**Kick-off: twin-hull autonomous surface vessel for plankton sampling**

Research stations and water authorities need a small electric craft that tows a plankton net where a manned boat is too costly or too disturbing. We plan 25 a year. Parts and assembly must stay under €4,000 each.

**Must fit**
- The customers' nets: rectangular mouth, 300 x 150 mm outside, with a collar at least 50 mm deep.
- Their flow meter with its 70 mm rotor, inside the mouth.
- Their 18 V, 5 Ah slide-on tool packs, and a self-powered tracker of 68 x 51 x 21 mm.

**Targets**
- Stowed within 900 x 900 x 450 mm, marker removed. At most 12 kg without net, carried by hand.
- Tow at 0.5 m/s for 40 minutes, with a quarter of the charge left. Budget 89 W average. Net drag reaches 40 N.
- Raise the mouth clear of the water for transit within 15 s, with 1 kg of wet net and catch on it, and hold it there without power.
- Sampling depth adjustable by hand over at least 60 mm.
- A marker reaching 0.75 m above the water, which survives a 10 N snag at its top.
- Crews drag it sideways over jetties: allow 50 N at ground level on each hull.
- Fresh and sea water, sun, air to 35 °C. Electrical equipment to IP67.
- One outside switch cuts every drive. A damaged hull is changed on the quay with hand tools.

**Who makes it**
We are a small marine-instrument firm with machine tools, a sheet-metal and welding corner, printers and an electronics bench. Nearby suppliers offer plastics moulding of all kinds, castings, composites, extrusions, cutting, plating and circuit boards.

## Design

## What the net does to the boat

The mouth hangs low at the bow and the net trails between the hulls. With the mouth at its lowest setting, drag acts 197 mm below the lift's hinge: 40 N x 0.197 m = 7.9 N·m. Raised, 1 kg at 0.20 m adds 1.9 N·m, and the mouth with its arm (about 1.2 kg) adds at most 2.4 N·m.

Ready to tow, the craft weighs about 11.4 kg, or 112 N. Dragging puts 50 N sideways at the ground, 268 mm below each upper handle, while half the weight, 56 N, bears on the thruster, 74 mm outboard. Together that is 13.4 + 4.1 = 17.5 N·m. Two clamps share it, so each must stop a roll of 8.8 N·m.

## Layout: keep the net's path clear

| Choice | Taken | Alternative | Why it loses |
|---|---|---|---|
| Hulls | Rotationally moulded, shaped like rescue cans, handles included | Laminated glass fibre | Hand work on 50 hulls a year, and separate handles |
| Frame | Slotted 20 mm aluminium profile | Welded tube | Fixes the trim before the first launch |
| Thrust | Two thrusters outboard, steering by their difference | Same units inboard | Ducts reach to 143 mm from the centreline, inside the mouth's 150 mm half width |
| Lift | Arm swung forward by a linear actuator | Vertical slide | The mouth must rise by more than its own 150 mm, which takes over 15 s at the same 10 mm/s |
| | | Winch | A surge can throw the mouth up on a slack line |

The hulls stand 530 mm apart. Two 500 mm crossbars, 200 mm apart, meet the upper handles. The clamps leave 168 mm between them for a hand, with 22 mm below the handle.

Even with all 112 N at midspan, each bar sees 56 x 530 / 4 = 7.4 N·m. Adding the dragging moment gives 16.2 N·m. On a section modulus of about 710 mm³ that is 23 MPa, which is low for 6063-T6, with its yield of about 170 MPa.

## Gripping round plastic handles

Moulded handles vary and creep, so each clamp closes on a 3 mm ribbed EPDM liner squeezed by 0.7 mm. One M6 bolt per clamp runs into the crossbar's end through a stainless sleeve. The sleeve is 0.3 mm shorter than the printed tabs: the bolt's washer nips them, then the sleeve carries the bolt's force.

Friction alone shouldn't stop a roll. Toes reach 23 mm either way, 1.2 mm above the hull's scooped floor. At 8.8 N·m a toe carries 380 N.

Each thruster grips the lower handle in the same way. Horns on its mount stand in a seat moulded 7 mm deep across the floor, whose walls take thrust in both directions. The seat also opens the gap above that handle to 29 mm, so the thruster's 26 mm plug passes through.

## Lifting the mouth

A bought 12 V actuator, 750 N and 100 mm stroke, pulls a 73 mm crank and swings the arm through 87°. Its lever about the hinge is 56 mm with the mouth down and 48 mm with it up. The driver's current limit holds the rod to about 400 N, which gives 22 and 19 N·m. Full drag and full weight together need no more than 12.2 N·m. At 10 mm/s the lift takes 10 s, and the self-locking screw holds it without power.

The actuator's anchor plates bear on the rear crossbar when it pulls. A pin through the centre beam backs them when it pushes. The arm slides 81 mm between its lift plates and is clamped by four screws. A cross bolt in its foot keeps the mouth from sliding off.

## Thrust from a tool pack

Each bought thruster has a 470 rpm/V motor, so 0.020 N·m per ampere: 15 A gives 0.30 N·m, and 25 A gives 0.5 N·m. Driving directly, it needs no reducer or shaft seal.

At full drag each must push 20 N at 0.5 m/s through an open area of 0.0032 m². That takes a jet of 2.8 m/s, and so at least 20 x (2.8 + 0.5) / 2 = 33 W. The pair therefore needs at least 66 W of the 89 W. The rest is too little for real losses, hull drag and electronics, so the budget holds only at a lower average drag, and endurance needs a tow test.

## Pieces at 25 craft a year

The cost limit rules out injection tools for our own pieces. It favours bought thrusters and boxes, stock profile and printing.

| Pieces | Material | Process | What it asks of the shape |
|---|---|---|---|
| Hulls | HDPE | Rotational moulding | Even 4 mm wall, split on the middle plane, vent in the point |
| Clamps, thruster mounts | PETG | Printed | Beads round the handle in clamps and mount caps; upright thruster holes in mount saddles |
| Hinge block, lift and anchor plates | PETG | Printed solid | Layers along the actuator's pull; sleeves under the screws |
| Dock, trays | PETG | Printed | Flat base |
| Crossbars, beam, arm | 6063-T6 | Sawn, drilled or tapped, anodised | Constant section |
| Control box cradle | 5052-H32 | Laser-cut, bent, anodised | One hat section |
| Battery strap | 6063-T6 | Sawn, drilled, anodised | Flat bar |
| Mouth band | 316 | Laser-cut, bent, welded | Two channels, since the brake can't close one strip |
| Pins, sleeves, flow meter's stay | 316 | Turned or sawn; the stay also bent | Plain round forms |
| Hull vent plugs | HDPE | Turned, welded in | Head wider than the vent |
| Marker post | 316 | Sawn, drilled, welded | Stock angle, flat, bar and tube |
| Insulating pad | PET | Laser-cut | Flat |
| Power board | FR4 | Etched, assembled | Four copper layers |

In sea water the stainless band would corrode the aluminium arm. A PET pad and nylon bushes separate them.

## Dry boxes and short leads

The flat control box hangs to port and the battery box stands to starboard. No mounting screw enters either room. The speed controllers and gateway lie on thermal pads on the aluminium cradle, through a window in the control box's floor. Sealant closes the joint round it.

A 40 A fuse protects the pack. Each thruster has a relay and a 15 A fuse, and the lift has a 3 A fuse. The outside switch feeds both relay coils, so it stops every drive.

Each thruster's lead passes above the lower handle, clear of the keel, and rises along the hull's inner side to a clip under the rear crossbar. The actuator's lead has a slack loop for its pivot.

## Building and mending it

1. Load the slot nuts, then square the beam to the crossbars.
2. Fit the hinge block, anchor plates, mouth and actuator.
3. Bolt on the closed control box and the open battery box, then add battery, tracker, lid and marker post.
4. Fit clamps and thruster to each hull, then bolt the hulls to the crossbars.
5. Connect and clip the leads.

To change a hull, unplug its thruster, free the lead and undo two M6 bolts. The control box stays shut. Changing a propeller is slower: the thruster must come off its hull first.

## Check against the brief

The model that follows still lacks the three changes called for below, and all three hold up its release. With any second pack, they have 1.6 kg to share under the mass limit.

- **Net:** missed. The band is 300 x 150 mm and 65 mm deep, but behind the arm's brackets only 23 mm of it is free, so the collar needs a notch there. The arm must stand on a bridge welded to the band's front edge, so that the collar slides beneath; its stiffness, and its height above the collar and the screws' nuts, have to be worked out.
- **Flow meter:** met. On a straight stay its rotor would turn 16 mm behind the band, within the net. The stay is cranked 50 mm forward, for those 16 mm and the rotor's own 34 mm, so the rotor turns inside the mouth and the body stands ahead of the band.
- **Pack, tracker:** the tracker is met, with a fence for its 68 x 51 x 21 mm. The dock is drawn for one pattern of pack, 113 x 75 x 61 mm without its latch; its rails and blades have to be checked against the customers' own.
- **Stowed size:** met with the present hulls, 793 x 775 x 371 mm, mouth raised at its lowest setting.
- **Mass:** estimated 10.4 kg without net, before the changes; to be weighed with them.
- **Speed:** to be tested.
- **Endurance:** 90 Wh x 0.75 / 89 W = 45 minutes; to be tested. A steady 40 N draws more, and may miss the 40 minutes. If the tow test falls short, the craft must carry a second pack: 180 Wh x 0.75 / 40 minutes allows 202 W, at 0.6 kg more and a larger box, but the 89 W budget would still be missed. Keeping it would take thrusters with a larger open area; otherwise the buyer must be asked for a higher budget.
- **Lift time and holding:** met ashore, 10 s and no power.
- **Mouth clear with 1 kg:** missed afloat. At the lowest setting the load hangs an estimated 340 mm ahead of the hulls' centre of volume and adds 3.3 N·m of bow-down trim. The autopilot halts the lift at 10°. The mouth can rise while the net floats behind, though at the lowest setting its forward edge may still touch the water; the full dead load is lifted only ashore. Short hulls and a forward swing cost this. The hulls must grow forward beside the raised mouth, and aft as well, so that they still float level with it lowered. This adds mass; a trim calculation for both positions has to give a length within the stowed 900 mm.
- **Depth:** the arm slides 81 mm, but 60 mm with the mouth submerged isn't shown. At the uppermost setting the mouth's top edge stands up to 190 mm above the ducts' undersides, so for 60 mm of submerged travel the craft must float about 169 mm deep. The loaded waterline has to be worked out; if it lies lower, the arm must be longer.
- **Marker:** about 0.9 m above water; to be tested. A 10 N snag bends the 6 mm pole to about 330 MPa; also to be tested.
- **Dragging:** not shown. The stress that 380 N puts in the clamps' printed toes, and the bolted joint at the crossbars' ends, have to be worked out; the hull's floor, the thruster mounts and the bought ducts in the same load path are to be tested.
- **IP67:** missed by the actuator, which is IP65. A 12 V actuator to IP67 must replace it; its size and price have to be checked. The cut and drilled boxes are to be tested.
- **Sea water, sun, 35 °C:** anodising, 316 and UV-stabilised hulls serve this. Cooling and exposure are to be tested.
- **Switch and hull change:** met; one switch opens both relays, and two M6 bolts hold each hull.
- **Cost:** not costed. Bought units, stock profile and printing serve it, but parts and assembly hours have to be added up against the €4,000 before release.

The liners will set, so the clamp screws need drawing up again in service.

design.py (build123d, millimetres) builds the pieces and their assembly, and ends with product, the parts list, where each made piece names the folder of its shop programs. Its other words: bodies: what moves as one, the first standing still; joins: how the copies of a body hold; joints: a tree, each at 0 in the pose drawn; holds_by: the pair that keeps a setting, or hand, or load; lifted: off the floor for this move; stops: copies that meet at the end of a range; loops: pins that close a linkage; cables: drawn only; order: each copy with the way it comes from, and how far; show: about six seconds of the product at work; bends: pressed aside as the other moves; carries: the load of its use; yearly: how many are made in a year; spec: the ratings, loads, sizes and flows of such a product; drives: what moves each axis; tools: tool points with their payload; balances: it walks, flies, swims or balances. Part 1 of 3:

FILE: design.py
"""Portable catamaran drone. It runs loop handles first: the bow is -x and port is -y."""
import functools
import math

from build123d import *


# Hull: a rescue can on edge. x runs from the loop to the point, z = 0 is its axis.
HULL_Y, HULL_Z = 265, 162
HULL_WALL = 4
HANDLE_R, HANDLE_Z = 16, 106
RIM_BENDS = [(17, 85, 62), (140, HANDLE_Z, 400), (446, HANDLE_Z, 200)]  # x, z, radius
RIM_END = (550, 60)
HULL_ROWS = [  # x, half width, half height, how strongly the shoulder shows
    (58, 2, 4, 0), (58.5, 10, 30, 0.3), (60, 22, 64, 0.7), (63, 39, 85, 1), (68, 53, 92, 1), (78, 62, 97, 1),
    (115, 67, 103, 1), (170, 69, 107, 1), (300, 69, 108, 1), (400, 65, 110, 0.6), (460, 59, 108, 0.2),
    (525, 50, 91, 0), (585, 38, 64, 0), (640, 24, 34, 0), (664, 16, 20, 0), (674, 11, 12, 0), (678, 7.5, 7.5, 0)]
SHOULDER = [(1, 0), (0.99, 0.2), (0.95, 0.43), (0.81, 0.61), (0.52, 0.78), (0.24, 0.94), (0, 1)]
HULL_LEN = HULL_ROWS[-1][0]
SCOOP_X, SCOOP_FLOOR, SCOOP_R = (164, 434), 68, 18
SCOOP_FLARE, SCOOP_HALF = 14, 70  # the floor falls away by this much, this far from the middle
SCOOP_EDGE_R, RIM_BLEND_R = 8, 7
SEAT_DEEP, SEAT_PLAY, SEAT_DRAFT, SEAT_R = 7, 0.7, 2, 1.5  # a seat across the lower scoop's floor takes the thrust, and lets the thruster's plug through
ROPE_X, ROPE_D, ROPE_MOUTH, ROPE_REACH = 642, 11, 19, 30
VENT_D, PLUG_D, PLUG_HEAD, PLUG_LEN = 6, 14, 3, 6
EDGE, LEAD_IN, GLUE_GAP = 0.3, 0.5, 0.1

# Frame of 20 x 20 profile, slot 6
PROFILE, PROFILE_R, CORE_D = 20, 1.5, 5
SLOT_MOUTH, SLOT_LIP, SLOT_WIDE, SLOT_SIDE, SLOT_DEEP, SLOT_FLOOR = 6.2, 1.6, 11, 3.4, 6, 5.8
HALF = PROFILE / 2
BAR_LEN, BAR_PITCH, FRONT_X, DECK_Z = 500, 200, 195, 243
BAR_THREAD, BAR_THREAD_DEPTH = 6, 16
REAR_X = FRONT_X + BAR_PITCH
BEAM_LEN, BEAM_Z = 290, DECK_Z - PROFILE
BRACKET, BRACKET_W, BRACKET_T, BRACKET_RIB, BRACKET_HOLE, BRACKET_SLOT = 20, 17, 2.5, 2, 10, 2
M3_CLEAR, M4_CLEAR, M5_CLEAR = 3.4, 4.5, 5.5
M4_WASHER, M4_LARGE_WASHER, M5_WASHER, M6_WASHER = (9, 4.3, 0.8), (12, 4.3, 1), (10, 5.3, 1), (12, 6.4, 1.6)  # outside, bore, thickness
M3_NUT, M4_NUT, NUT_PLAY = (5.5, 2.4), (7, 5), 0.2  # across the flats, height
CLIP_D, CLIP_WALL, CLIP_LEG, CLIP_REACH, BAR_CLIP_Y = 6, 2.3, 1.6, 8.5, 160  # the P-clips under the beam and the rear crossbar
STOP_PIN_D, STOP_PIN_WALL, STOP_PIN_SLIT, STOP_PIN_TAPER = 4, 0.8, 0.5, 0.75  # ISO 8752 spring pins through the beam and the arm
KEY_W, KEY_H = 5.8, 1.4  # printed keys that enter a slot
SLEEVE_D, SLEEVE_WALL = 9.53, 1.6  # 3/8 inch tube
TAPPING_PILOT, TAPPING_WELL = 2.3, 6.2  # for ST2.9 screws

# Hull clamp, about the handle's axis
CLAMP_W, CLAMP_R, CLAMP_TAB, CLAMP_SEAT, FORK_T, FORK_LEAD_IN = 32, 22, 12, 8, 5, 0.8
LINER_W, LINER_T, LINER_SQUEEZE, LINER_RIBS, LINER_RIB = 30, 3, 0.7, 6, 1.5
LUG_GAP, LUG_HEEL = 2, 2  # the lugs bear on each other by a heel along their top, and stand apart below it
CLAMP_BORE_R = HANDLE_R + LINER_T - LINER_SQUEEZE
STOP_GAP, BAR_PLAY, SLEEVE_HOLE = 1.2, 0.3, 9.8  # from a stop to the scoop's floor, under the crossbar, and for the bolt's sleeve
TOE_TIP, SLEEVE_NIP = 3, 0.3  # the cap's toe at its tip; the sleeve is this much shorter than the two tabs
LUG_TOP, LUG_OUTER, LUG_INNER, LUG_GRIP, LUG_NUT_Y, LUG_SCREW_Z, LUG_PITCH = 31, 7.5, 7.5, 6, 4.5, 25, 10
CLAMP_BOLT_Z = DECK_Z - HULL_Z - HANDLE_Z
BAR_END = HULL_Y - BAR_LEN / 2
CLAMP_TOE, CLAMP_SLEEVE_LEN = BAR_END + CLAMP_SEAT, CLAMP_TAB + BAR_END - SLEEVE_NIP

# Inlet lift, about its hinge with the arm upright
PIVOT = (167, 0, 231)
ARM_LEAN = 3
ARM_X, ARM_LEN, ARM_SCREWS = -74, 155, (12, -8)
ROD_PIN = (-44, 58)
PLATE_T, LOBE_R, TAIL_R, NECK_R, PLATE_FOOT, PLATE_KNEE = 6, 11, 11.5, 12, -20, 26
PLATE_PAD, NUT_ROOM = 0.4, 3.1
PLATE_SLEEVE_D, PLATE_SLEEVE_HOLE, PLATE_FLANGE, PLATE_NIP = 9.5, 9.7, (12, 1), 0.1  # flanged sleeves carry the M5 screws' force past the printed plates
ARM_BOLT_Z, ARM_BOLT_HOLE, ARM_STOP_Z = BRACKET_HOLE + BRACKET_SLOT / 2, 4.2, ARM_LEN - 1.5 * STOP_PIN_D  # from the arm's foot
PIN_D, PIN_PLAY, PIN_HOLE = 6, 0.05, 6.2
PIN_THREAD, PIN_THREAD_DEPTH, PIN_CORE, PIN_CORE_DEPTH = 4, 9, 3.3, 11
PIN_LEN = PROFILE + 2 * PLATE_T + 0.4  # its screws tighten on the pin, and don't squeeze the plates
EYE_W = 20
HINGE_W, HINGE_T, HINGE_R, HINGE_SCREW_Y = 64, PLATE_T, 10, 24
HINGE_TONGUE, TONGUE_SCREWS = 32, (10, 24)
BUSH_FLANGE, HINGE_BUSH_OD = 1, 8
INLET_W, INLET_H, INLET_T, INLET_DEEP, INLET_HOLES = 300, 150, 2, 65, 38
INLET_R = 6
INLET_TOP = -77
BAND_PAD, BAND_PAD_R, BAND_HOLE, BAND_BUSH = (64, 20, 0.5), 2, 5.5, (12, 1)  # pad and flanged bushes insulate the stainless band from the aluminium
ARM_FOOT = INLET_TOP + BAND_PAD[2]
DEPTH_SETTING = [PLATE_KNEE - ARM_FOOT - ARM_STOP_Z + STOP_PIN_D / 2, PLATE_FOOT - ARM_FOOT - BRACKET]
STAY_D, STAY_X, STAY_IN, STAY_SPIGOT, STAY_HOLE = 6, 14, 8, 4, 4.2
STAY_LEN = INLET_H / 2 - INLET_T + STAY_IN
STAY_CRANK, STAY_KNEES, STAY_BEND = 50, (15, 45), 12  # forward, so that the meter's rotor turns inside the band; the bends' heights and radius
METER_D, METER_NOSE, METER_LEN, METER_ROTOR_D = 28, 22, 95, 70

# Linear actuator, about its rear pin, rod fully out
STROKE, PIN_TO_PIN = 100, 305
ROD_D, ROD_LEN, EYE_R, EYE_HOLE = 20, 140, 10, 6.4
GEARBOX, TUBE_END, CAP_LEN, TUBE = (-31, -13), -191, 6, 30
MOTOR_D, MOTOR_LEN, MOTOR_Z = 37, 82, 37
SEAM, GEAR_COVER, MOTOR_CAP, TUBE_FLUTE_D, TUBE_FLUTE_PITCH, CASE_SCREW_D, CAP_SCREW_PITCH = 0.6, 6, 7, 1.6, 10, 4, 20
ANCHOR_R, ANCHOR_LEN, ANCHOR_SCREWS, ANCHOR_PLAY = 10, 58, (10, 48), 0.5
BEAM_STOP_X = BAR_PITCH + PROFILE + ANCHOR_LEN + ANCHOR_PLAY + STOP_PIN_D / 2  # from the beam's front end

# Thruster, a bought unit: z runs from the nose to the tail, +x points to the pad
THRUSTER_X, THRUSTER_LEN, DUCT_R, HUB_R, PAD_X = 319, 112, 48.5, 20.5, 50
DUCT_OUTSIDE = [(46, 46.5), (48, 47.7), (DUCT_R, 50.5), (DUCT_R, 57.5), (44, 89)]
DUCT_INSIDE = [(42.5, 89), (40.3, 79), (39.5, 68), (40.2, 56.5), (42.5, 49.5), DUCT_OUTSIDE[0]]
PAD_Z, PAD_PITCH, PAD_W, PAD_THREAD = 71, 19, 29, 8
FOOT_R, FOOT_W, FOOT_Z, FOOT_PLAY, STRUT_T = (36, 44), 7, (48.5, 57.5), 0.3, 3
FOOT_SCREW_Z, FOOT_SCREW_R = sum(FOOT_Z) / 2, 46
DUCT_FLAT, PAD_RECESS = 0.6, (12, 0.5)  # a flat at each foot's screw; the square recess in the pad
TAIL_Z, VANE_Z, VANE_T, SHELL = 72.5, (76, 86), 2.4, 2
BASE_Z, BASE_WEB, BASE_BOSS_R = (26, 39), 33, 8.5
NOSE_SCREW_R, SCREW_GRIP, LEAD_R, LEAD_HOLE = 14, 3.6, 12.5, 7
STEM_D, STEM_Z, STEM_COLLAR_D, STEM_COLLAR = 11, (27, 64), 15, 2
SHAFT_D, SHAFT_PLAY, SHAFT_Z, END_FLOAT, COLLAR_D = 5, 0.05, (21, 69), 0.1, 13
STATOR_D, STATOR_LEN, STATOR_TEETH = 28.5, 20, 9
RING_OD, RING_ID, MAGNET_ID, MAGNETS, RING_Z = 37, 33.6, 29.3, 12, (41, 67)
ROTOR_HOLE_R, ROTOR_VENT_D = 10, 4
PROP_D, PROP_Z, PROP_END, PROP_PITCH, BLADES = 76, 40.5, 2.5, 75, 3
BLADE_Z, BLADE_STEP, BLADE_WIDTHS = 59.5, 2.6, (1, 4.6, 6, 4.2, 0.8)

# Thruster mount, about the lower handle's axis, +y outboard
MOUNT_LEN, MOUNT_FACE, MOUNT_EAR, MOUNT_SCREW_Z, CAP_T = 32, 24, 31, 24, 9
CLOSING_GAP = 3  # between the halves, so that the screws take up the scatter and creep of handle, liner and print
PAD_GRIP, MOUNT_NUT_Y = 3.2, 14
MOUNT_CLIP_Y, MOUNT_CLIP_Z, MOUNT_CLIP_PILOT = 8, 32, 3.3  # the screw of the lead's clip
# Its nylon P-clip, as sold
P_CLIP_NYLON_D = 6  # diameter of the cable or bundle that it holds
P_CLIP_NYLON_W = 10  # width of the band
P_CLIP_NYLON_T = 1.2  # thickness of the band
P_CLIP_NYLON_BEND = 1  # inner radius of the upper leg's bend
P_CLIP_NYLON_HOLE = 4.4  # screw hole
P_CLIP_NYLON_HX = 11.0  # from the cable's axis to the screw
P_CLIP_NYLON_END = 16.0  # from the cable's axis to the legs' end
MOUNT_CLIP_GRIP = 2 * P_CLIP_NYLON_T + 0.2  # both legs, drawn closed
THRUSTER_DROP = HULL_Z - HANDLE_Z - DUCT_R
MOUNT_X, SEAT_Z = THRUSTER_X + PAD_Z, HANDLE_Z - SCOOP_FLOOR + SEAT_DEEP
HORN_Z = SEAT_Z - STOP_GAP

# Boxes, about the middle of the underside
BOX_L, BOX_W, BOX_R, BOX_WALL = 172, 120, 6, 3
CONTROL_H, BATTERY_H, LID_H, LID_WALL = 50, 62, 28, 2.5
BOX_X, CONTROL_Y, BATTERY_Y = FRONT_X + BAR_PITCH / 2, -130, 170
CORNER_X, CORNER_Y, CORNER_D, LID_GRIP = 78.5, 52.5, 13, 8
LID_PANEL = (142, 102, 0.5)  # the shallow recess in each lid's top
GASKET_W, GASKET_EYE = 2, 7
RUBBER_GASKET, FOAM_GASKET = (2, 0.4), (3, 0.9)  # height and squeeze, under four screws and under one latch
FLOOR_BOSSES, FLOOR_BOSS_Z = [(x, y) for x in (-77.5, 77.5) for y in (-30, 30)], 9
CONTROL_FEET, BATTERY_FEET, FOOT_D, FOOT_THREAD = (120, 110), (120, 24), 8, 7  # blind M4 inserts in the floors
FLOOR_WINDOW, SEALANT_T = (146, 94), 1  # the control box's floor is open to the cradle, which cools what lies on it
CRADLE_W, CRADLE_T, CRADLE_R, CRADLE_PLAY, CRADLE_FLANGE = 124, 2, 2, 0.5, 19
CRADLE_DROP = PROFILE + SEALANT_T + CRADLE_T
STRAP_W, STRAP_T = 40, 6
HINGE_XS, KNUCKLE_R, KNUCKLE_W, KNUCKLE_OUT, LID_PIN_D, LEAF_Z = (-57, 57), 4, 18, 5, 3, (6.5, 14)
LATCH_W, LATCH_T, LATCH_DROP, LATCH_TAB, LEDGE_H = 14, 2.5, 14, 8, 6
LIP_Y, LIP_H, LATCH_BEAD, RAMP_RISE, RIM_GAP = (1.5, 3.5), 0.7, 0.2, 2.2, 0.5  # the ledge's lip lies outboard of the latch's pin
WALL_Z, GLAND_HOLE, SWITCH_X = 33, 16.2, 52
BATTERY_GLAND, BREATHER_AT, BATTERY_BREATHER_AT, BREATHER_D = (61, -43), (-20, 25), (-45, 32), 12
POWER_XS, POWER_Z, ACTUATOR_Y = (-44, 0, 44), 29, 35  # the control box's sockets: port and starboard thruster, battery; actuator
POWER_PLUG, ACTUATOR_PLUG = (21, 56), (13, 45)  # thread and length
SOCKET_FLANGE, SOCKET_OUT, SOCKET_THREAD, SOCKET_IN, SOCKET_FLAT, PANEL_PLAY = 2, 12, 9, 15, 1, 0.2

# Inside the control box
TRAY_L, TRAY_W, TRAY_T, TRAY_Z, BOSS_D, BOSS_H = 163, 112, 2.6, 46, 7, 5.6
PILLAR_D, POSTS = 8, [(x, y) for x in (-67, 67) for y in (-51.5, 51.5)]
CHASSIS_TOP, TRAY_TOP = FLOOR_BOSS_Z + TRAY_T, TRAY_Z + TRAY_T
TRAY_WINDOWS = [(48, 17, 74, 60), (-6, -32, 16, 28), (-23, 50, 12, 6)]  # x, y, length, width: for fuses, plugs and leads
BOARD_AT, BOARD, BOARD_HOLES, BOARD_CORNER, PCB_T = (43, -11.5), (74, 68), (66, 58), 2, 1.6
SOCKETS = {  # the pins of each socket on the power board, plus first
    "battery": [(0, 21), (0, 28.2)], "port": [(-19, 23), (-19, 28)], "starboard": [(19, 23), (19, 28)], "switch": [(24, -21), (26.5, -21)],
    "autopilot": [(-28, 12.5 + 2.5 * i) for i in range(5)], "gateway": [(-29, 5.6), (-26.5, 5.6)], "driver": [(26.5, 22.5), (29, 22.5)],
    "thermistor": [(-12, 21.5), (-9.5, 21.5)]}
GATEWAY_AT, GATEWAY = (-34, -13.5), (75, 65, 25)
GATEWAY_PLUGS = {"data": (28, -12.5, 12, 7, 20), "aerial": (28, -25.5, 8, 8, 14), "supply": (28, 10, 8, 8, 11)}  # x, y and size
ESC_ATS, ESC = [(-30, 34), (18, 34)], (45, 24, 10)
PILOT_AT, PILOT, PILOT_HOLES = (-33, 17), (86, 55), (76, 46)
PILOT_PLUG_XS, PILOT_PLUG_Y, PILOT_INLET_Y, SIGNAL_PLUG = (-29, -17, -5, 7, 19), 24, -11, (9, 5, 7)  # JST GH sockets with their plugs in
DRIVER_AT, DRIVER, DRIVER_HOLES, DRIVER_PLUG_X, DRIVER_TERMINALS = (38, -32), (61, 33), (54, 26), -24, (19, 0, 8, 20, 10)
RECEIVER_AT, RECEIVER, TOWER, TOWER_H = (-38, -36), (28, 28, 10), 36, 22
AERIAL_AT, AERIAL, AERIAL_TAB = (4, -54), (40, 1, 15), 2

# Inside the battery box, above the dock's plate
PACK_AT, PACK, PACK_LIFT, PACK_SLIDE = (24, 3.5), (113, 75, 49), 15, 41
TONGUE_X, TONGUE_W, TONGUE_Z, RAIL_X, RAIL_OUT, RAIL_H, SLIDE_PLAY = (-50, 25), 42, 3, (-15, 25), 4, 4, 0.4
GUIDE_T, FUNNEL, RAIL_FLARE = 7, 5, (6, 2.5)
BLADE, BLADE_PITCH, BLADE_NOSE, SLOT_FLARE = (15, 8, 0.8), 12, 3, (4, 3.2)  # plus, thermistor and minus
TERMINAL, TERMINAL_EAR, TERMINAL_SEAT, TERMINAL_PITCH, TERMINAL_LEAD_Z = (16, 36, 14), (8, 3), 4, 20, 10
CATCH_X, CATCH_ROOT, CATCH_W, CATCH_T, CATCH_BARB, CATCH_SLIT, BUTTON = -42, -10, 20, 3, 1.6, 1, (5, 20)  # the pack's own latch
TRACKER_AT, TRACKER = (-36, -46), (68, 21, 51)
FUSE_AT, FUSE, FUSE_OUT_Z = (20, -45), (34, 18, 38), 19

# Mast
MAST_D, MAST_Y = 6, -200
MAST_LEN = 800
POST_LEN, POST_W, POST_FOOT = 138, 15, 30
POST_T, POST_HOLE, POST_PITCH, THUMB_Z, THUMB_D, THUMB_LEN = 3, 9, 30, 110, 4, 10
SOCKET_Z, SOCKET_LEN, GUIDE_LEN = 26, 50, 8
SOCKET_BORE, SOCKET_DEPTH, DRAIN_D, DRILL_POINT, MAST_CHAMFER = 6.3, 30, 3, 118, 1
MAST_IN = POST_T + SLEEVE_D / 2

ON_FLOOR = (Align.CENTER, Align.CENTER, Align.MIN)
UNDER_FLOOR = (Align.CENTER, Align.CENTER, Align.MAX)
X, Y, Z = Vector(1, 0, 0), Vector(0, 1, 0), Vector(0, 0, 1)


def frame(origin, z_dir, x_dir=None):
    return Location(Plane(origin=origin, x_dir=x_dir, z_dir=z_dir))


def corners(centre, size):
    return [(centre[0] + i * size[0] / 2, centre[1] + j * size[1] / 2) for i in (-1, 1) for j in (-1, 1)]


def block(x0, x1, y0, y1, z0, z1):
    return Solid.make_box(x1 - x0, y1 - y0, z1 - z0, Plane((x0, y0, z0)))


def rod(d, start, way, length):
    return Solid.make_cylinder(d / 2, length, Plane(origin=start, z_dir=way))


def turned(*outline):
    """A solid of revolution about z through (radius, z) points."""
    with BuildPart() as part:
        with BuildSketch(Plane.XZ):
            with BuildLine():
                Polyline(*outline, close=True)
            make_face()
        revolve(axis=Axis.Z)
    return part.part


def tube(outer, bore, z0, z1):
    return turned((bore / 2, z0), (outer / 2, z0), (outer / 2, z1), (bore / 2, z1))


def ogive(radius, base, tip):
    """A bullet about z, tangent to its cylinder at the base."""
    with BuildPart() as part:
        with BuildSketch(Plane.XZ):
            with BuildLine():
                Bezier((radius, base), (radius, base + 0.55 * (tip - base)), (0.25 * radius, tip), (0, tip))
                Polyline((0, tip), (0, base), (radius, base))
            make_face()
        revolve(axis=Axis.Z)
    return part.part


# ---------------------------------------------------------------- hull

def even_rows(rows, count):
    """Rows at even steps, on curves that pass through the given ones without overshoot."""
    steps = [math.dist(a[:3], b[:3]) ** 0.75 for a, b in zip(rows, rows[1:])]
    rates = [[(v - u) / h for u, v in zip(a, b)] for a, b, h in zip(rows, rows[1:], steps)]
    slopes = [rates[0], *([2 * p * q / (p + q) if p * q > 0 else 0 for p, q in zip(a, b)] for a, b in zip(rates, rates[1:])), rates[-1]]
    out = []
    for i in range(count):
        s, k = i * sum(steps) / (count - 1), 0
        while k < len(steps) - 1 and s > steps[k]:
            s, k = s - steps[k], k + 1
        t, h = s / steps[k], steps[k]
        out.append([(1 + 2 * t) * (1 - t) ** 2 * a + t * (1 - t) ** 2 * h * p + t * t * (3 - 2 * t) * b + t * t * (t - 1) * h * q
                    for a, b, p, q in zip(rows[k], rows[k + 1], slopes[k], slopes[k + 1])])
    return out


def hull_section(x, half_width, half_height, share):
    """Points round one section: between an ellipse and the shouldered shape."""
    turns = [math.pi / 2 * i / (len(SHOULDER) - 1) for i in range(len(SHOULDER))]
    quarter = [((1 - share) * math.cos(t) + share * y, (1 - share) * math.sin(t) + share * z) for t, (y, z) in zip(turns, SHOULDER)]
    upper = quarter[:-1] + [(-y, z) for y, z in quarter[:0:-1]]
    return [Vector(x, side * half_width * y, side * half_height * z) for side in (1, -1) for y, z in upper]


def hull_belly(inset):
    sections, wires = [hull_section(*row) for row in even_rows(HULL_ROWS, 34)], []
    for i, ring in enumerate(sections):
        before, after = sections[max(i - 1, 0)], sections[min(i + 1, len(sections) - 1)]
        points = [p + (after[j] - before[j]).cross(ring[(j + 1) % len(ring)] - ring[j - 1]).normalized() * inset for j, p in enumerate(ring)]
        if inset and i in (0, len(sections) - 1):  # the room ends flat
            points = [Vector(p.X + (-inset if i else inset), 0.6 * p.Y, 0.6 * p.Z) for p in ring]
        elif inset and points[0].X > HULL_LEN - 1.5 * inset:
            continue
        wires.append(Wire([Edge.make_spline(points, periodic=True, parameters=list(range(len(points) + 1)))]))
    return Solid.make_loft(wires)


def hull_rim(inset):
    """The round rim that forms both side handles and the loop."""
    upper = [RIM_END, *(bend[:2] for bend in RIM_BENDS[::-1])]
    with BuildPart() as rim:
        with BuildLine(Plane.XZ) as path:
            FilletPolyline(*upper, *((x, -z) for x, z in upper[::-1]), radius=[bend[2] for bend in RIM_BENDS[::-1] + RIM_BENDS])
        with BuildSketch(Plane(path.line @ 0, x_dir=Y, z_dir=path.line % 0)):
            Circle(HANDLE_R - inset)
        sweep()
    return rim.part


def hull_scoop(side, inset):
    """The hand's room under one side handle, with a crowned floor."""
    height = 2 * (HANDLE_Z - SCOOP_FLOOR)
    with BuildPart() as scoop:
        for y, grow in ((-SCOOP_HALF, SCOOP_FLARE + 1.08 * inset), (0, inset), (SCOOP_HALF, SCOOP_FLARE + 1.08 * inset)):
            with BuildSketch(Plane.XZ.offset(y)):
                with Locations((sum(SCOOP_X) / 2, side * HANDLE_Z)):
                    RectangleRounded(SCOOP_X[1] - SCOOP_X[0] + 2 * grow, height + 2 * grow, SCOOP_R + grow)
        loft()
    return scoop.part


def mount_seat(inset):
    """The thruster mount's horns stand in it, so that its walls take the thrust either way."""
    with BuildPart() as seat:
        for y, grow in ((-SCOOP_HALF, SEAT_DRAFT), (0, 0), (SCOOP_HALF, SEAT_DRAFT)):
            with BuildSketch(Plane.XZ.offset(y)):
                with Locations((MOUNT_X, -HANDLE_Z)):
                    RectangleRounded(MOUNT_LEN + 2 * (SEAT_PLAY + grow + inset), 2 * (SEAT_Z + inset), SEAT_R + inset)
        loft()
    return seat.part


def rope_eye(inset):
    """The hole through the point, flared toward both sides."""
    waist, mouth = ROPE_D / 2 + inset, ROPE_MOUTH / 2 + inset
    with BuildPart() as eye:
        with BuildSketch():
            with BuildLine():
                ThreePointArc((ROPE_X + mouth, -ROPE_REACH), (ROPE_X + waist, 0), (ROPE_X + mouth, ROPE_REACH))
                Polyline((ROPE_X + mouth, ROPE_REACH), (ROPE_X, ROPE_REACH), (ROPE_X, -ROPE_REACH), (ROPE_X + mouth, -ROPE_REACH))
            make_face()
        revolve(axis=Axis((ROPE_X, 0, 0), Y))
    return eye.part


@functools.cache
def hull_body(inset=0):
    """The hull as one solid, or with an inset the room inside it."""
    belly, rim, eye, seat = hull_belly(inset), hull_rim(inset), rope_eye(inset), mount_seat(inset)
    scoops = [hull_scoop(side, inset) for side in (1, -1)]
    with BuildPart() as body:
        add(belly)
        for scoop in scoops:
            add(scoop, mode=Mode.SUBTRACT)
            fillet(body.edges(Select.NEW), SCOOP_EDGE_R - inset)
        add(seat, mode=Mode.SUBTRACT)
        add(rim)
        fillet(body.edges(Select.NEW), RIM_BLEND_R + inset)
        add(eye, mode=Mode.SUBTRACT)
    return body.part


def make_hull():
    outside, room = hull_body(), hull_body(HULL_WALL)
    with BuildPart() as hull:
        add(outside)
        add(room, mode=Mode.SUBTRACT)
        add(rod(VENT_D, (HULL_LEN, 0, 0), -X, 2 * HULL_WALL), mode=Mode.SUBTRACT)  # mould vent
    return hull.part


def make_vent_plug():
    r = VENT_D / 2 - GLUE_GAP / 2
    return turned((0, -PLUG_LEN), (r - LEAD_IN, -PLUG_LEN), (r, LEAD_IN - PLUG_LEN), (r, 0), (PLUG_D / 2, 0), (PLUG_D / 2, LEAD_IN), (PLUG_D / 4, PLUG_HEAD), (0, PLUG_HEAD))


def crown(y):
    """How far the scoop's floor lies from the handle's axis, y from the hull's middle."""
    return HANDLE_Z - SCOOP_FLOOR + SCOOP_FLARE * (y / SCOOP_HALF) ** 2


def clamp_half(lug, tab, seat):
    """Half a handle clamp on the +y side. The bolt draws the tabs together; the lugs rock on their heels, so that their screws draw the ring round the liner and don't bend it.
    The toe reaches along the scoop's floor, and stops a hull that is forced round its handle."""
    bar_top, washer_foot = CLAMP_BOLT_Z + HALF, CLAMP_BOLT_Z - M6_WASHER[0] / 2 - LEAD_IN
    foot = [(y, STOP_GAP - crown(y)) for y in (0, CLAMP_TOE / 2, CLAMP_TOE)]
    flank = [(CLAMP_TOE, bar_top + FORK_T)] if seat else [(CLAMP_TOE, foot[-1][1] + TOE_TIP), (tab, washer_foot), (tab, bar_top)]
    with BuildPart() as half:
        with BuildSketch(Plane.YZ) as outline:
            with BuildLine():
                ThreePointArc(*foot)
                Polyline(foot[-1], *flank, (0, 0), foot[0])
            make_face()
            Circle(CLAMP_R)
            Rectangle(2 * lug, LUG_TOP, align=(Align.CENTER, Align.MIN))
            fillet(outline.vertices().group_by(Axis.Y)[-1], 1.5)
            if seat:  # a fork takes the crossbar's end and keeps the clamp square
                with Locations((tab, bar_top)):
                    Rectangle(seat, PROFILE + BAR_PLAY, align=(Align.MIN, Align.MAX), mode=Mode.SUBTRACT)
                chamfer(outline.vertices().group_by(Axis.X)[-1].sort_by(Axis.Y)[1:3], FORK_LEAD_IN)
            Circle(CLAMP_BORE_R, mode=Mode.SUBTRACT)
            Rectangle(LUG_GAP, LUG_TOP - LUG_HEEL, align=(Align.CENTER, Align.MIN), mode=Mode.SUBTRACT)
            Rectangle(LUG_TOP, 2 * crown(CLAMP_TOE), align=(Align.MAX, Align.CENTER), mode=Mode.SUBTRACT)
        extrude(amount=CLAMP_W / 2, both=True)
        add(rod(SLEEVE_HOLE, (0, 0, CLAMP_BOLT_Z), Y, tab), mode=Mode.SUBTRACT)
    return half.part


def make_clamp_saddle():
    half, key = clamp_half(LUG_INNER, BAR_END, CLAMP_SEAT), KEY_H + CLAMP_SEAT - FORK_LEAD_IN
    with BuildPart() as saddle:
        add(half)
        for z, inward in ((CLAMP_BOLT_Z + HALF, -Z), (CLAMP_BOLT_Z - HALF - BAR_PLAY, Z)):  # tapered keys find the crossbar's slots
            with BuildSketch(Plane((0, BAR_END + key / 2 - KEY_H, z), X, inward)):
                Rectangle(KEY_W, key)
            extrude(amount=KEY_H, taper=45)
        with Locations(frame((0, LUG_INNER, LUG_SCREW_Z), Y, X)), GridLocations(LUG_PITCH, 0, 3, 1):
            Hole(M3_CLEAR / 2, LUG_INNER)
        with BuildSketch(Plane((0, LUG_NUT_Y, LUG_SCREW_Z), X, Y)), GridLocations(LUG_PITCH, 0, 3, 1):
            RegularPolygon((M3_NUT[0] + NUT_PLAY) / 2, 6, major_radius=False)
        extrude(amount=LUG_INNER - LUG_NUT_Y, mode=Mode.SUBTRACT)
    return saddle.part


def make_clamp_cap():
    half = clamp_half(LUG_OUTER, CLAMP_TAB, 0)
    with BuildPart() as cap:
        add(half)
        with Locations(frame((0, LUG_OUTER, LUG_SCREW_Z), Y, X)), GridLocations(LUG_PITCH, 0, 3, 1):
            Hole(M3_CLEAR / 2, LUG_OUTER)
        with BuildSketch(Plane((0, LUG_GRIP, LUG_SCREW_Z), X, Y)):  # one recess for the three heads
            RectangleRounded(2 * LUG_PITCH + TAPPING_WELL, TAPPING_WELL, 2)
        extrude(amount=CLAMP_R, mode=Mode.SUBTRACT)
    return cap.part


def make_clamp_sleeve():
    """Carries the bolt's force from its washer to the crossbar, past the printed halves, once it has nipped them."""
    return tube(SLEEVE_D, SLEEVE_D - 2 * SLEEVE_WALL, 0, CLAMP_SLEEVE_LEN)


def make_clamp_liner():
    """A ribbed strip round a handle, at its free thickness: it presses as much into the handle as into the clamp."""
    with BuildPart() as liner:
        with BuildSketch(Plane.XZ), Locations((HANDLE_R - LINER_SQUEEZE / 2, 0)):
            Rectangle(LINER_T / 2, LINER_W, align=(Align.MIN, Align.CENTER))
            with GridLocations(0, (LINER_W - LINER_RIB) / (LINER_RIBS - 1), 1, LINER_RIBS):
                Rectangle(LINER_T, LINER_RIB, align=(Align.MIN, Align.CENTER))
        revolve(axis=Axis.Z)
    return liner.part


# ---------------------------------------------------------------- frame

def profile(length):
    """Slotted 20 x 20 profile along z from 0."""
    flank = [(HALF, SLOT_MOUTH / 2), (HALF - SLOT_LIP, SLOT_MOUTH / 2), (HALF - SLOT_LIP, SLOT_WIDE / 2), (HALF - SLOT_SIDE, SLOT_WIDE / 2), (HALF - SLOT_DEEP, SLOT_FLOOR / 2)]
    with BuildPart() as bar:
        with BuildSketch():
            RectangleRounded(PROFILE, PROFILE, PROFILE_R)
            with PolarLocations(0, 4):
                Polygon(*flank, *((x, -y) for x, y in flank[::-1]), align=None, mode=Mode.SUBTRACT)
            Circle(CORE_D / 2, mode=Mode.SUBTRACT)
        extrude(amount=length)
    return bar.part


def make_crossbar():
    stock = profile(BAR_LEN)
    with BuildPart() as bar:
        add(stock)
        with Locations(frame((0, 0, 0), -Z), Pos(0, 0, BAR_LEN)):
            Hole(BAR_THREAD / 2, BAR_THREAD_DEPTH)
    return bar.part


def make_centre_beam():
    """A pin through it backs the anchor plates against the actuator's push."""
    stock = profile(BEAM_LEN)
    with BuildPart() as beam:
        add(stock)
        add(rod(STOP_PIN_D, (-HALF, 0, BEAM_STOP_X), X, PROFILE), mode=Mode.SUBTRACT)
    return beam.part


def make_inlet_arm():
    """The inlet hangs on a bolt through its foot, and a pin through its top keeps it between the lift plates."""
    stock = profile(ARM_LEN)
    with BuildPart() as arm:
        add(stock)
        add([rod(d, (0, -HALF, z), Y, PROFILE) for d, z in ((ARM_BOLT_HOLE, ARM_BOLT_Z), (STOP_PIN_D, ARM_STOP_Z))], mode=Mode.SUBTRACT)
    return arm.part


def make_corner_bracket():
    with BuildPart() as bracket:
        with BuildSketch(Plane.XZ):
            Polygon((0, 0), (BRACKET, 0), (BRACKET, BRACKET_T), (BRACKET_T, BRACKET), (0, BRACKET), align=None)
        extrude(amount=BRACKET_W / 2, both=True)
        inner = BRACKET_W / 2 - BRACKET_RIB
        add(block(BRACKET_T, BRACKET, -inner, inner, BRACKET_T, BRACKET), mode=Mode.SUBTRACT)
        with BuildSketch(Plane((BRACKET_HOLE, 0, 0), X, Z), Plane((0, 0, BRACKET_HOLE), Z, X)):
            SlotCenterToCenter(BRACKET_SLOT, M4_CLEAR)
        extrude(amount=BRACKET_T, mode=Mode.SUBTRACT)
    return bracket.part


def make_cradle():
    """About the middle of its underside. It hangs the control box between the crossbars, sets their pitch, and leads the heat into them."""
    leg, tip = BAR_PITCH / 2 - HALF - CRADLE_PLAY, BAR_PITCH / 2 - HALF + CRADLE_FLANGE
    inner, top = leg - CRADLE_T, CRADLE_DROP + CRADLE_T
    with BuildPart() as cradle:
        with BuildSketch(Plane.XZ) as outline:
            Polygon((0, 0), (leg, 0), (leg, CRADLE_DROP), (tip, CRADLE_DROP), (tip, top), (inner, top), (inner, CRADLE_T), (0, CRADLE_T), align=None)
            for corner, radius in (((leg, 0), CRADLE_R + CRADLE_T), ((inner, CRADLE_T), CRADLE_R), ((leg, CRADLE_DROP), CRADLE_R), ((inner, top), CRADLE_R + CRADLE_T)):
                fillet(outline.vertices().sort_by_distance((*corner, 0))[0], radius)
            mirror(about=Plane.YZ)
        extrude(amount=CRADLE_W / 2, both=True)
        fillet(cradle.edges().filter_by(Axis.Z).group_by(Axis.Z)[-1], BOX_R)
        with GridLocations(BAR_PITCH, 0, 2, 1):
            Hole(M5_CLEAR / 2)
        with GridLocations(*CONTROL_FEET, 2, 2):
            Hole(M4_CLEAR / 2)
    return cradle.part


def make_battery_strap():
    """A flat bar along z; it lies on both crossbars, and the battery box stands on it."""
    with BuildPart() as strap:
        Box(STRAP_W, STRAP_T, BAR_PITCH + PROFILE)
        with Locations(Plane.XZ):
            with GridLocations(0, BAR_PITCH, 1, 2):
                Hole(M5_CLEAR / 2)
            with GridLocations(*BATTERY_FEET[::-1], 2, 2):
                Hole(M4_CLEAR / 2)
    return strap.part


def make_mast_post():
    """An upright angle; the leg along x is screwed to the back of the rear crossbar."""
    with BuildPart() as post:
        with BuildSketch():
            Polygon((0, 0), (POST_W, 0), (POST_W, POST_T), (POST_T, POST_T), (POST_T, POST_W), (0, POST_W), align=None)
        extrude(amount=POST_LEN)
        add([rod(M5_CLEAR, (POST_HOLE, 0, HALF), Y, POST_T), rod(THUMB_D, (0, MAST_IN, THUMB_Z), X, POST_T)], mode=Mode.SUBTRACT)
    return post.part


def make_mast_foot():
    """A flat bar along z, welded to the post's heel; its screw keeps the post upright."""
    with BuildPart() as foot:
        Box(PROFILE, POST_T, POST_FOOT, align=ON_FLOOR)
        add(rod(M5_CLEAR, (0, -POST_T / 2, POST_PITCH - POST_HOLE), Y, POST_T), mode=Mode.SUBTRACT)
    return foot.part


def socket_floor(d):
    """The height of the socket's drilled floor at a diameter."""
    return SOCKET_LEN - SOCKET_DEPTH - (SOCKET_BORE - d) / 2 / math.tan(math.radians(DRILL_POINT / 2))


def make_mast_socket():
    """The pole stands on its floor, and lifts out for transport."""
    return turned((DRAIN_D / 2, 0), (SLEEVE_D / 2, 0), (SLEEVE_D / 2, SOCKET_LEN), (SOCKET_BORE / 2, SOCKET_LEN),
                  (SOCKET_BORE / 2, socket_floor(SOCKET_BORE)), (DRAIN_D / 2, socket_floor(DRAIN_D)))


def make_mast_guide():
    return tube(SLEEVE_D, SLEEVE_D - 2 * SLEEVE_WALL, 0, GUIDE_LEN)


def make_mast():
    with BuildPart() as mast:
        Cylinder(MAST_D / 2, MAST_LEN, align=ON_FLOOR)
        chamfer(mast.edges().filter_by(GeomType.CIRCLE), MAST_CHAMFER)
    return mast.part


# ---------------------------------------------------------------- inlet lift

def make_hinge_block():
    """About the hinge's axis; its flange lies on the front crossbar and the end of the beam, and its tongue under the beam."""
    back, middle, under = FRONT_X - HALF - PIVOT[0], DECK_Z - PIVOT[2], BEAM_Z - HALF - PIVOT[2]
    face, top, floor, side, tip = back - HINGE_T, middle + HALF, under - PLATE_T, EYE_W / 2 - BUSH_FLANGE, back + HINGE_TONGUE
    chin, brow = (Vector(HINGE_R, 0).rotate(Axis.Z, angle) for angle in (220, 125))
    with BuildPart() as hinge:
        with BuildSketch(Plane.XZ):
            Circle(HINGE_R)
            Polygon((chin.X, chin.Y), (HINGE_R * 0.7, floor), (tip, floor), (tip, under), (back, under), (back, top), (face, top), (brow.X, brow.Y), align=None)
        extrude(amount=side, both=True)
        with BuildSketch(Plane.YZ.offset(back)) as flange:
            Polygon((side, floor), (HINGE_W / 2, middle - HALF), (HINGE_W / 2, top), (-HINGE_W / 2, top), (-HINGE_W / 2, middle - HALF), (-side, floor), align=None)
            fillet(flange.vertices().sort_by(Axis.Y)[2:], 4)
            with Locations((0, middle)), GridLocations(2 * HINGE_SCREW_Y, 0, 2, 1):
                Circle(PLATE_SLEEVE_HOLE / 2, mode=Mode.SUBTRACT)
        extrude(amount=-HINGE_T)
        add([rod(PLATE_SLEEVE_HOLE, (back + x, 0, floor), Z, PLATE_T) for x in TONGUE_SCREWS], mode=Mode.SUBTRACT)
        add(rod(HINGE_BUSH_OD, (0, -HALF, 0), Y, PROFILE), mode=Mode.SUBTRACT)
    return hinge.part


def keyed_plate(outline, slot, ends, screws):
    """A side plate on z = 0. Its pad lies on a profile, whose slot runs along the x of slot, and gives the actuator's eye its side play.
    Keys enter the slot on both sides of each screw's nut, and keep it in its place."""
    stops = [ends[0], *(at + s * NUT_ROOM for at in sorted(screws) for s in (-1, 1)), ends[1]]
    with BuildPart() as plate:
        extrude(outline, PLATE_T - PLATE_PAD)
        with BuildSketch():
            add(outline)
            with Locations(slot):
                Rectangle(ARM_LEN, PROFILE, mode=Mode.INTERSECT)
        extrude(amount=PLATE_T)
        chamfer(plate.faces().sort_by(Axis.Z)[0].edges(), LEAD_IN)
        add([slot * block(a, b, -KEY_W / 2, KEY_W / 2, PLATE_T, PLATE_T + KEY_H) for a, b in zip(stops[::2], stops[1::2])])
        add([slot * rod(PLATE_SLEEVE_HOLE, (at, 0, 0), Z, PLATE_T + KEY_H) for at in screws], mode=Mode.SUBTRACT)
    return plate.part


def make_plate_sleeve():
    """On a plate's outer face at z = 0. Its flange nips the plate, and its end then seats on the lips of the profile's slot."""
    (flange, thickness), r, end = PLATE_FLANGE, PLATE_SLEEVE_D / 2, PLATE_NIP - PLATE_T
    return turned((M5_CLEAR / 2, end), (r - EDGE, end), (r, end + EDGE), (r, 0), (flange / 2, 0), (flange / 2, thickness), (M5_CLEAR / 2, thickness))


def other_hand(plate):
    with BuildPart() as mirrored:
        add(plate.mirror(Plane.XY))
    return mirrored.part


def make_starboard_lift_plate():
    """About the hinge. The neck clears the crossbar when the inlet is up."""
    front, neck = ARM_X - HALF + 1, ROD_PIN[0] + LOBE_R
    lobe = Vector(ROD_PIN) + Vector(0, LOBE_R).rotate(Axis.Z, 50)
    with BuildSketch() as outline:
        with BuildLine():
            Polyline((0, -TAIL_R), (ARM_X + HALF, PLATE_FOOT), (front, PLATE_FOOT), (front, PLATE_KNEE), lobe)
            RadiusArc(lobe, (neck, ROD_PIN[1]), LOBE_R)
            Polyline((neck, ROD_PIN[1]), (neck, TAIL_R), (0, TAIL_R))
            ThreePointArc((0, TAIL_R), (TAIL_R, 0), (0, -TAIL_R))
        make_face()
        fillet(outline.vertices().sort_by_distance((neck, TAIL_R, 0))[0], NECK_R)
        fillet(outline.vertices().group_by(Axis.X)[0], 5)
        with Locations((0, 0), ROD_PIN):
            Circle(PIN_HOLE / 2, mode=Mode.SUBTRACT)
    return keyed_plate(outline.sketch, frame((ARM_X, 0, 0), Z, Y), (PLATE_FOOT + 1, PLATE_KNEE), ARM_SCREWS)


def make_port_lift_plate():
    return other_hand(make_starboard_lift_plate())


INLET = Pos(*PIVOT) * Rot(0, -ARM_LEAN, 0)
ROD_EYE = (INLET * Pos(ROD_PIN[0], 0, ROD_PIN[1])).position
ANCHOR_EYE = ROD_EYE + X * PIN_TO_PIN
ANCHOR_CORNER = Vector(REAR_X + HALF, 0, BEAM_Z)


def crank_angle(pin_to_pin):
    crank, reach = math.hypot(*ROD_PIN), (ANCHOR_EYE - Vector(PIVOT)).length
    return math.degrees(math.acos((crank ** 2 + reach ** 2 - pin_to_pin ** 2) / (2 * crank * reach)))


LIFT = crank_angle(PIN_TO_PIN) - crank_angle(PIN_TO_PIN - STROKE)


def make_starboard_anchor_plate():
    """x runs back from the rear crossbar, on which it bears, and y up from the beam's slot."""
    eye = (ANCHOR_EYE.X - ANCHOR_CORNER.X, ANCHOR_EYE.Z - ANCHOR_CORNER.Z)
    with BuildSketch() as outline:
        Polygon((0, -HALF), (ANCHOR_LEN, -HALF), (ANCHOR_LEN, HALF), (eye[0] + ANCHOR_R, eye[1]), (eye[0] - ANCHOR_R, eye[1]),
                (eye[0] - ANCHOR_R, HALF + 1.5 * PROFILE), (0, HALF + PROFILE), align=None)
        fillet(outline.vertices().group_by(Axis.Y)[0] + outline.vertices().group_by(Axis.Y)[1], 4)
        with Locations(eye):
            Circle(ANCHOR_R)
            Circle(PIN_HOLE / 2, mode=Mode.SUBTRACT)
    return keyed_plate(outline.sketch, Location(), (1, ANCHOR_LEN - 1), ANCHOR_SCREWS)


def make_port_anchor_plate():
    return other_hand(make_starboard_anchor_plate())


def make_pivot_pin():
    r = (PIN_D - PIN_PLAY) / 2
    blank = turned((0, 0), (r - EDGE, 0), (r, EDGE), (r, PIN_LEN - EDGE), (r - EDGE, PIN_LEN), (0, PIN_LEN))
    with BuildPart() as pin:
        add(blank)
        with Locations(frame((0, 0, 0), -Z), Pos(0, 0, PIN_LEN)):
            CounterBoreHole(PIN_CORE / 2, PIN_THREAD / 2, PIN_THREAD_DEPTH, PIN_CORE_DEPTH)
    return pin.part


def inlet_half(side):
    """Half the band, about the middle of its mouth, x = 0 at the front edge. The spare holes mount it upright."""
    with BuildPart() as band:
        with BuildSketch(Plane.YZ):
            RectangleRounded(INLET_W, INLET_H, INLET_R)
            RectangleRounded(INLET_W - 2 * INLET_T, INLET_H - 2 * INLET_T, INLET_R - INLET_T, mode=Mode.SUBTRACT)
        extrude(amount=INLET_DEEP)
        with Locations(frame((HALF, 0, INLET_H / 2), Z, X), frame((HALF, INLET_W / 2, 0), Y, X)), GridLocations(0, INLET_HOLES, 1, 2):
            Hole(BAND_HOLE / 2, 2 * INLET_T)
        add(rod(STAY_HOLE, (STAY_X, 0, -INLET_H / 2), Z, INLET_T), mode=Mode.SUBTRACT)
        split(bisect_by=Plane.XY, keep=side)
    return band.part


def make_upper_inlet_band():
    return inlet_half(Keep.TOP)


def make_lower_inlet_band():
    return inlet_half(Keep.BOTTOM)


def make_band_pad():
    """Under the arm and its side brackets, with a tongue under the heel bracket."""
    with BuildPart() as pad:
        with BuildSketch() as outline:
            Rectangle(*BAND_PAD[:2])
            Rectangle(PROFILE, HALF + BRACKET + BAND_PAD_R, align=(Align.CENTER, Align.MAX))
            fillet(outline.vertices(), BAND_PAD_R)
            with GridLocations(INLET_HOLES, 0, 2, 1):
                Circle(M4_CLEAR / 2, mode=Mode.SUBTRACT)
        extrude(amount=BAND_PAD[2])
    return pad.part


def make_band_bush():
    """On the band's inner face at z = 0."""
    (flange, thickness), bore, shank = BAND_BUSH, 4.1, BAND_HOLE - 0.2
    return turned((bore / 2, -INLET_T), (shank / 2, -INLET_T), (shank / 2, 0), (flange / 2, 0), (flange / 2, thickness), (bore / 2, thickness))


def make_meter_stay():
    """Cranked toward -x. Its spigot finds the hole in the lower band."""
    r, spigot, shoulder = STAY_D / 2, STAY_SPIGOT / 2, STAY_LEN - LEAD_IN
    foot = turned((0, -INLET_T), (spigot - EDGE, -INLET_T), (spigot, EDGE - INLET_T), (spigot, 0), (0, 0))
    tip = Pos(-STAY_CRANK, 0, 0) * turned((0, shoulder), (r, shoulder), (r - LEAD_IN, STAY_LEN), (0, STAY_LEN))
    with BuildPart() as stay:
        with BuildLine(Plane.XZ) as path:
            FilletPolyline((0, 0), (0, STAY_KNEES[0]), (-STAY_CRANK, STAY_KNEES[1]), (-STAY_CRANK, shoulder), radius=STAY_BEND)
        with BuildSketch(Plane(path.line @ 0, x_dir=Y, z_dir=path.line % 0)):
            Circle(r)
        sweep()
        add([foot, tip])
    return stay.part


def make_meter_body():
    """Flow meter along z, about its stay, which enters from -x."""
    r = METER_D / 2
    nose, tail = ogive(r, 0, -METER_NOSE), ogive(r, 12, 40)
    with BuildPart() as body:
        add([nose, rod(METER_D, (0, 0, 0), Z, 12), tail, rod(9, (0, 0, 30), Z, METER_LEN - 60), rod(4, (0, 0, 30), Z, METER_LEN - 38)])
        add(rod(STAY_D + GLUE_GAP, (STAY_IN, 0, 0), -X, METER_D), mode=Mode.SUBTRACT)
        add(rod(4, (0, 0, 0), -Z, METER_NOSE), mode=Mode.SUBTRACT)
    return body.part

def blade(hub_r, tip_r, z0, widths, step, pitch):
    """One screw blade about z: thin sections, each turned on by the pitch."""
    with BuildPart() as vane:
        for i, width in enumerate(widths):
            with BuildSketch(Plane.XY.offset(z0 + i * step).rotated((0, 0, 360 * i * step / pitch))):
                with Locations((hub_r, 0)):
                    Rectangle(tip_r - hub_r - abs(i - len(widths) // 2) ** 2 / 4, width, align=(Align.MIN, Align.CENTER))
        loft()
    return vane.part


def make_meter_rotor():
    z0 = METER_LEN - 29.8
    vane, spinner = blade(4, METER_ROTOR_D / 2, z0 + 2, (1.5, 2.5, 3, 2.5, 1.5), 5.5, 150), ogive(7, METER_LEN - 4, METER_LEN + 6)
    with BuildPart() as rotor:
        add([rod(14, (0, 0, z0), Z, METER_LEN - 4 - z0), spinner])
        with PolarLocations(0, BLADES):
            add(vane)
        add(rod(4.1, (0, 0, z0), Z, METER_LEN - 7.8 - z0), mode=Mode.SUBTRACT)
    return rotor.part


def make_actuator_case():
    front, back = GEARBOX
    with BuildPart() as case:
        with BuildSketch(Plane.YZ.offset(front)):
            with Locations((0, MOTOR_Z / 2)):
                SlotCenterToCenter(MOTOR_Z, MOTOR_D + 1, rotation=90)
        extrude(amount=back - front)
        fillet(case.faces().sort_by(Axis.X)[-1].edges(), 2)
        add(rod(MOTOR_D, (front, 0, MOTOR_Z), -X, MOTOR_LEN))
        fillet(case.faces().sort_by(Axis.X)[0].edges(), 2)
        add([rod(d, (front - MOTOR_LEN, 0, MOTOR_Z + z), -X, 2) for d, z in ((12, 0), (5, 12), (5, -12))])  # bearing boss and tie screws
        for x, length, size in ((TUBE_END, front - TUBE_END, TUBE), (TUBE_END, CAP_LEN, TUBE + 2), (front - 8, 8, TUBE + 3)):
            with BuildSketch(Plane.YZ.offset(x)):
                RectangleRounded(size, size, 9)
            extrude(amount=length)
        with BuildSketch(Plane.YZ.offset(back - GEAR_COVER)), Locations((0, MOTOR_Z / 2)):  # seam of the gearbox's cover
            SlotCenterToCenter(MOTOR_Z, MOTOR_D + 2, rotation=90)
            SlotCenterToCenter(MOTOR_Z, MOTOR_D + 1 - 2 * SEAM, rotation=90, mode=Mode.SUBTRACT)
        extrude(amount=SEAM, mode=Mode.SUBTRACT)
        with BuildSketch(Plane.YZ.offset(front - MOTOR_LEN + MOTOR_CAP)), Locations((0, MOTOR_Z)):  # seam of the motor's end cap
            Circle(MOTOR_D / 2 + SEAM)
            Circle(MOTOR_D / 2 - SEAM, mode=Mode.SUBTRACT)
        extrude(amount=SEAM, mode=Mode.SUBTRACT)
        with BuildSketch(Plane.YZ.offset(TUBE_END + CAP_LEN)):  # flutes along the extruded tube
            with Locations(*corners((0, 0), (TUBE, TUBE_FLUTE_PITCH)), *corners((0, 0), (TUBE_FLUTE_PITCH, TUBE))):
                Circle(TUBE_FLUTE_D / 2)
        extrude(amount=front - 8 - TUBE_END - CAP_LEN, mode=Mode.SUBTRACT)
        add([rod(CASE_SCREW_D, (TUBE_END, y, z), -X, 1.5) for y, z in corners((0, 0), (CAP_SCREW_PITCH, CAP_SCREW_PITCH))])  # screws of the tube's cap
        with BuildSketch(Plane.XZ):
            Circle(EYE_R)
            Rectangle(-back, 2 * EYE_R, align=(Align.MAX, Align.CENTER))
            Circle(EYE_HOLE / 2, mode=Mode.SUBTRACT)
        extrude(amount=EYE_W / 2, both=True)
        add([rod(10, (back, 0, MOTOR_Z), X, 5), rod(7, (back, 0, MOTOR_Z), X, 13)])  # lead grommet
        add(rod(ROD_D + 0.2, (TUBE_END, 0, 0), X, ROD_LEN + STROKE - PIN_TO_PIN - TUBE_END + 0.5), mode=Mode.SUBTRACT)
    return case.part


def make_actuator_rod():
    """About its eye."""
    with BuildPart() as ram:
        add(rod(ROD_D, (-EYE_R, 0, 0), X, ROD_LEN + EYE_R))
        chamfer(ram.faces().sort_by(Axis.X)[0].edges(), 2)
        add(rod(EYE_HOLE, (0, -ROD_D, 0), Y, 2 * ROD_D), mode=Mode.SUBTRACT)
    return ram.part


# ---------------------------------------------------------------- thruster

PAD_HOLES = corners((PAD_Z, 0), (PAD_PITCH, PAD_PITCH))


def make_duct():
    cone, room = ogive(HUB_R, TAIL_Z, THRUSTER_LEN), ogive(HUB_R - SHELL, TAIL_Z, THRUSTER_LEN - 1.5 * SHELL)
    with BuildPart() as duct:
        with BuildSketch(Plane.XZ):
            with BuildLine():
                Spline(*DUCT_OUTSIDE[:3], tangents=((1, 0), (0, 1)))
                Polyline(*DUCT_OUTSIDE[2:], DUCT_INSIDE[0])
                Spline(*DUCT_INSIDE)
            make_face()
        revolve(axis=Axis.Z)
        with BuildSketch(Plane((PAD_X, 0, PAD_Z), Z, -X)):
            RectangleRounded(PAD_W, PAD_W, 5)
            with Locations((FOOT_SCREW_Z + 4.5 - PAD_Z, 0)):
                SlotCenterToCenter(8, 11)
        extrude(amount=PAD_X - FOOT_R[1] + 2.5)
        add(cone)
        with BuildSketch(Plane.XY.offset(VANE_Z[0])):
            with PolarLocations(28, 4, 45):
                Rectangle(28, VANE_T)
        extrude(amount=VANE_Z[1] - VANE_Z[0])
        add(room, mode=Mode.SUBTRACT)
        pocket = (FOOT_W + FOOT_PLAY) / 2
        with PolarLocations(0, 4):
            add(block(FOOT_R[0], FOOT_R[1], -pocket, pocket, PROP_Z, FOOT_Z[1]), mode=Mode.SUBTRACT)
            add(rod(M3_CLEAR, (FOOT_R[0], 0, FOOT_SCREW_Z), X, PAD_X), mode=Mode.SUBTRACT)
            add(rod(TAPPING_WELL, (FOOT_SCREW_R, 0, FOOT_SCREW_Z), X, PAD_X), mode=Mode.SUBTRACT)
        with PolarLocations(0, 3, 90, 270):
            add(block(DUCT_R - DUCT_FLAT, PAD_X, -HALF, HALF, PROP_Z, PAD_Z), mode=Mode.SUBTRACT)
        with BuildSketch(Plane((PAD_X, 0, PAD_Z), Z, -X)):
            Rectangle(PAD_RECESS[0], PAD_RECESS[0])
        extrude(amount=PAD_RECESS[1], mode=Mode.SUBTRACT)
        add([rod(3, (PAD_X, y, z), -X, PAD_THREAD) for z, y in PAD_HOLES], mode=Mode.SUBTRACT)
    return duct.part


def make_motor_base():
    front, back = BASE_Z
    with BuildPart() as strut:
        with BuildSketch(Plane.XZ):
            Polygon((HUB_R - 1, front + 1), (FOOT_R[1] - 3, FOOT_Z[0] + 0.5), (FOOT_R[1] - 3, FOOT_Z[1] - 1), (FOOT_R[0] + 1, FOOT_Z[1] - 1), (HUB_R - 1, back - 3), align=None)
        extrude(amount=STRUT_T / 2, both=True)
        chamfer(strut.edges().filter_by(Plane.XZ).sort_by(SortBy.LENGTH)[-4:], 0.9)
        add(block(FOOT_R[0], FOOT_R[1] - GLUE_GAP, -FOOT_W / 2, FOOT_W / 2, *FOOT_Z))
        add(rod(2.9, (FOOT_R[1], 0, FOOT_SCREW_Z), -X, FOOT_R[1] - FOOT_R[0] + 0.5), mode=Mode.SUBTRACT)
    hub = turned((SHAFT_D / 2, STEM_Z[0]), (BASE_BOSS_R, STEM_Z[0]), (BASE_BOSS_R, BASE_WEB), (HUB_R - SHELL, BASE_WEB), (HUB_R - SHELL, front), (HUB_R, front), (HUB_R, back),
                 (STEM_COLLAR_D / 2, back), (STEM_COLLAR_D / 2, back + STEM_COLLAR), (STEM_D / 2, back + STEM_COLLAR), (STEM_D / 2, STEM_Z[1]), (SHAFT_D / 2, STEM_Z[1]))
    with BuildPart() as base:
        add(hub)
        with PolarLocations(0, 4):
            add(strut.part)
        with PolarLocations(NOSE_SCREW_R, 2, 90):
            add(rod(10, (0, 0, front), Z, BASE_WEB - front))
            add(rod(3, (0, 0, front), Z, PAD_THREAD), mode=Mode.SUBTRACT)
        add(rod(LEAD_HOLE, (LEAD_R, 0, front), Z, back - front), mode=Mode.SUBTRACT)
    return base.part


def make_nose_cone():
    rim = BASE_Z[0]
    outside, room = ogive(HUB_R, rim, 0), ogive(HUB_R - SHELL, rim, SHELL)
    with BuildPart() as hollow:
        add(room)
        with PolarLocations(NOSE_SCREW_R, 2, 90):
            add(rod(10, (0, 0, 0), Z, rim), mode=Mode.SUBTRACT)
    with BuildPart() as nose:
        add(outside)
        add(hollow.part, mode=Mode.SUBTRACT)
        with PolarLocations(NOSE_SCREW_R, 2, 90):
            add([rod(M3_CLEAR, (0, 0, 0), Z, rim), rod(TAPPING_WELL, (0, 0, 0), Z, rim - SCREW_GRIP)], mode=Mode.SUBTRACT)
        with BuildSketch():  # way for the lead
            with Locations((LEAD_R + 5, 0)):
                SlotCenterToCenter(10, LEAD_HOLE)
        extrude(amount=rim - SCREW_GRIP, mode=Mode.SUBTRACT)
        with PolarLocations(HUB_R, 3, 162, 54), Locations((0, 0, rim)):  # drains
            Box(3 * SHELL, 1.5, 3, align=UNDER_FLOOR, mode=Mode.SUBTRACT)
    return nose.part


def make_stator():
    z0 = BASE_Z[1] + STEM_COLLAR
    with BuildPart() as stator:
        with BuildSketch(Plane.XY.offset(z0 + 2)):  # laminations
            Circle(STATOR_D / 2)
            with PolarLocations(STATOR_D / 2 - 3, STATOR_TEETH, 180 / STATOR_TEETH):
                Rectangle(7, 1.5, mode=Mode.SUBTRACT)
        extrude(amount=STATOR_LEN - 4)
        with BuildSketch(Plane.XY.offset(z0)):  # yoke and potted coils
            Circle(STEM_COLLAR_D / 2)
            with PolarLocations(10, STATOR_TEETH):
                RectangleRounded(6.5, 4.6, 1)
        extrude(amount=STATOR_LEN)
        add(rod(STEM_D, (0, 0, z0), Z, STATOR_LEN), mode=Mode.SUBTRACT)
        # The lead is potted into the base; only its phases go on, well inside the rotor
        add([rod(LEAD_HOLE, (LEAD_R, 0, BASE_WEB), Z, BASE_Z[1] - BASE_WEB), rod(3, (LEAD_R - 1.5, 0, BASE_Z[1]), Z, STEM_COLLAR)])
    return stator.part
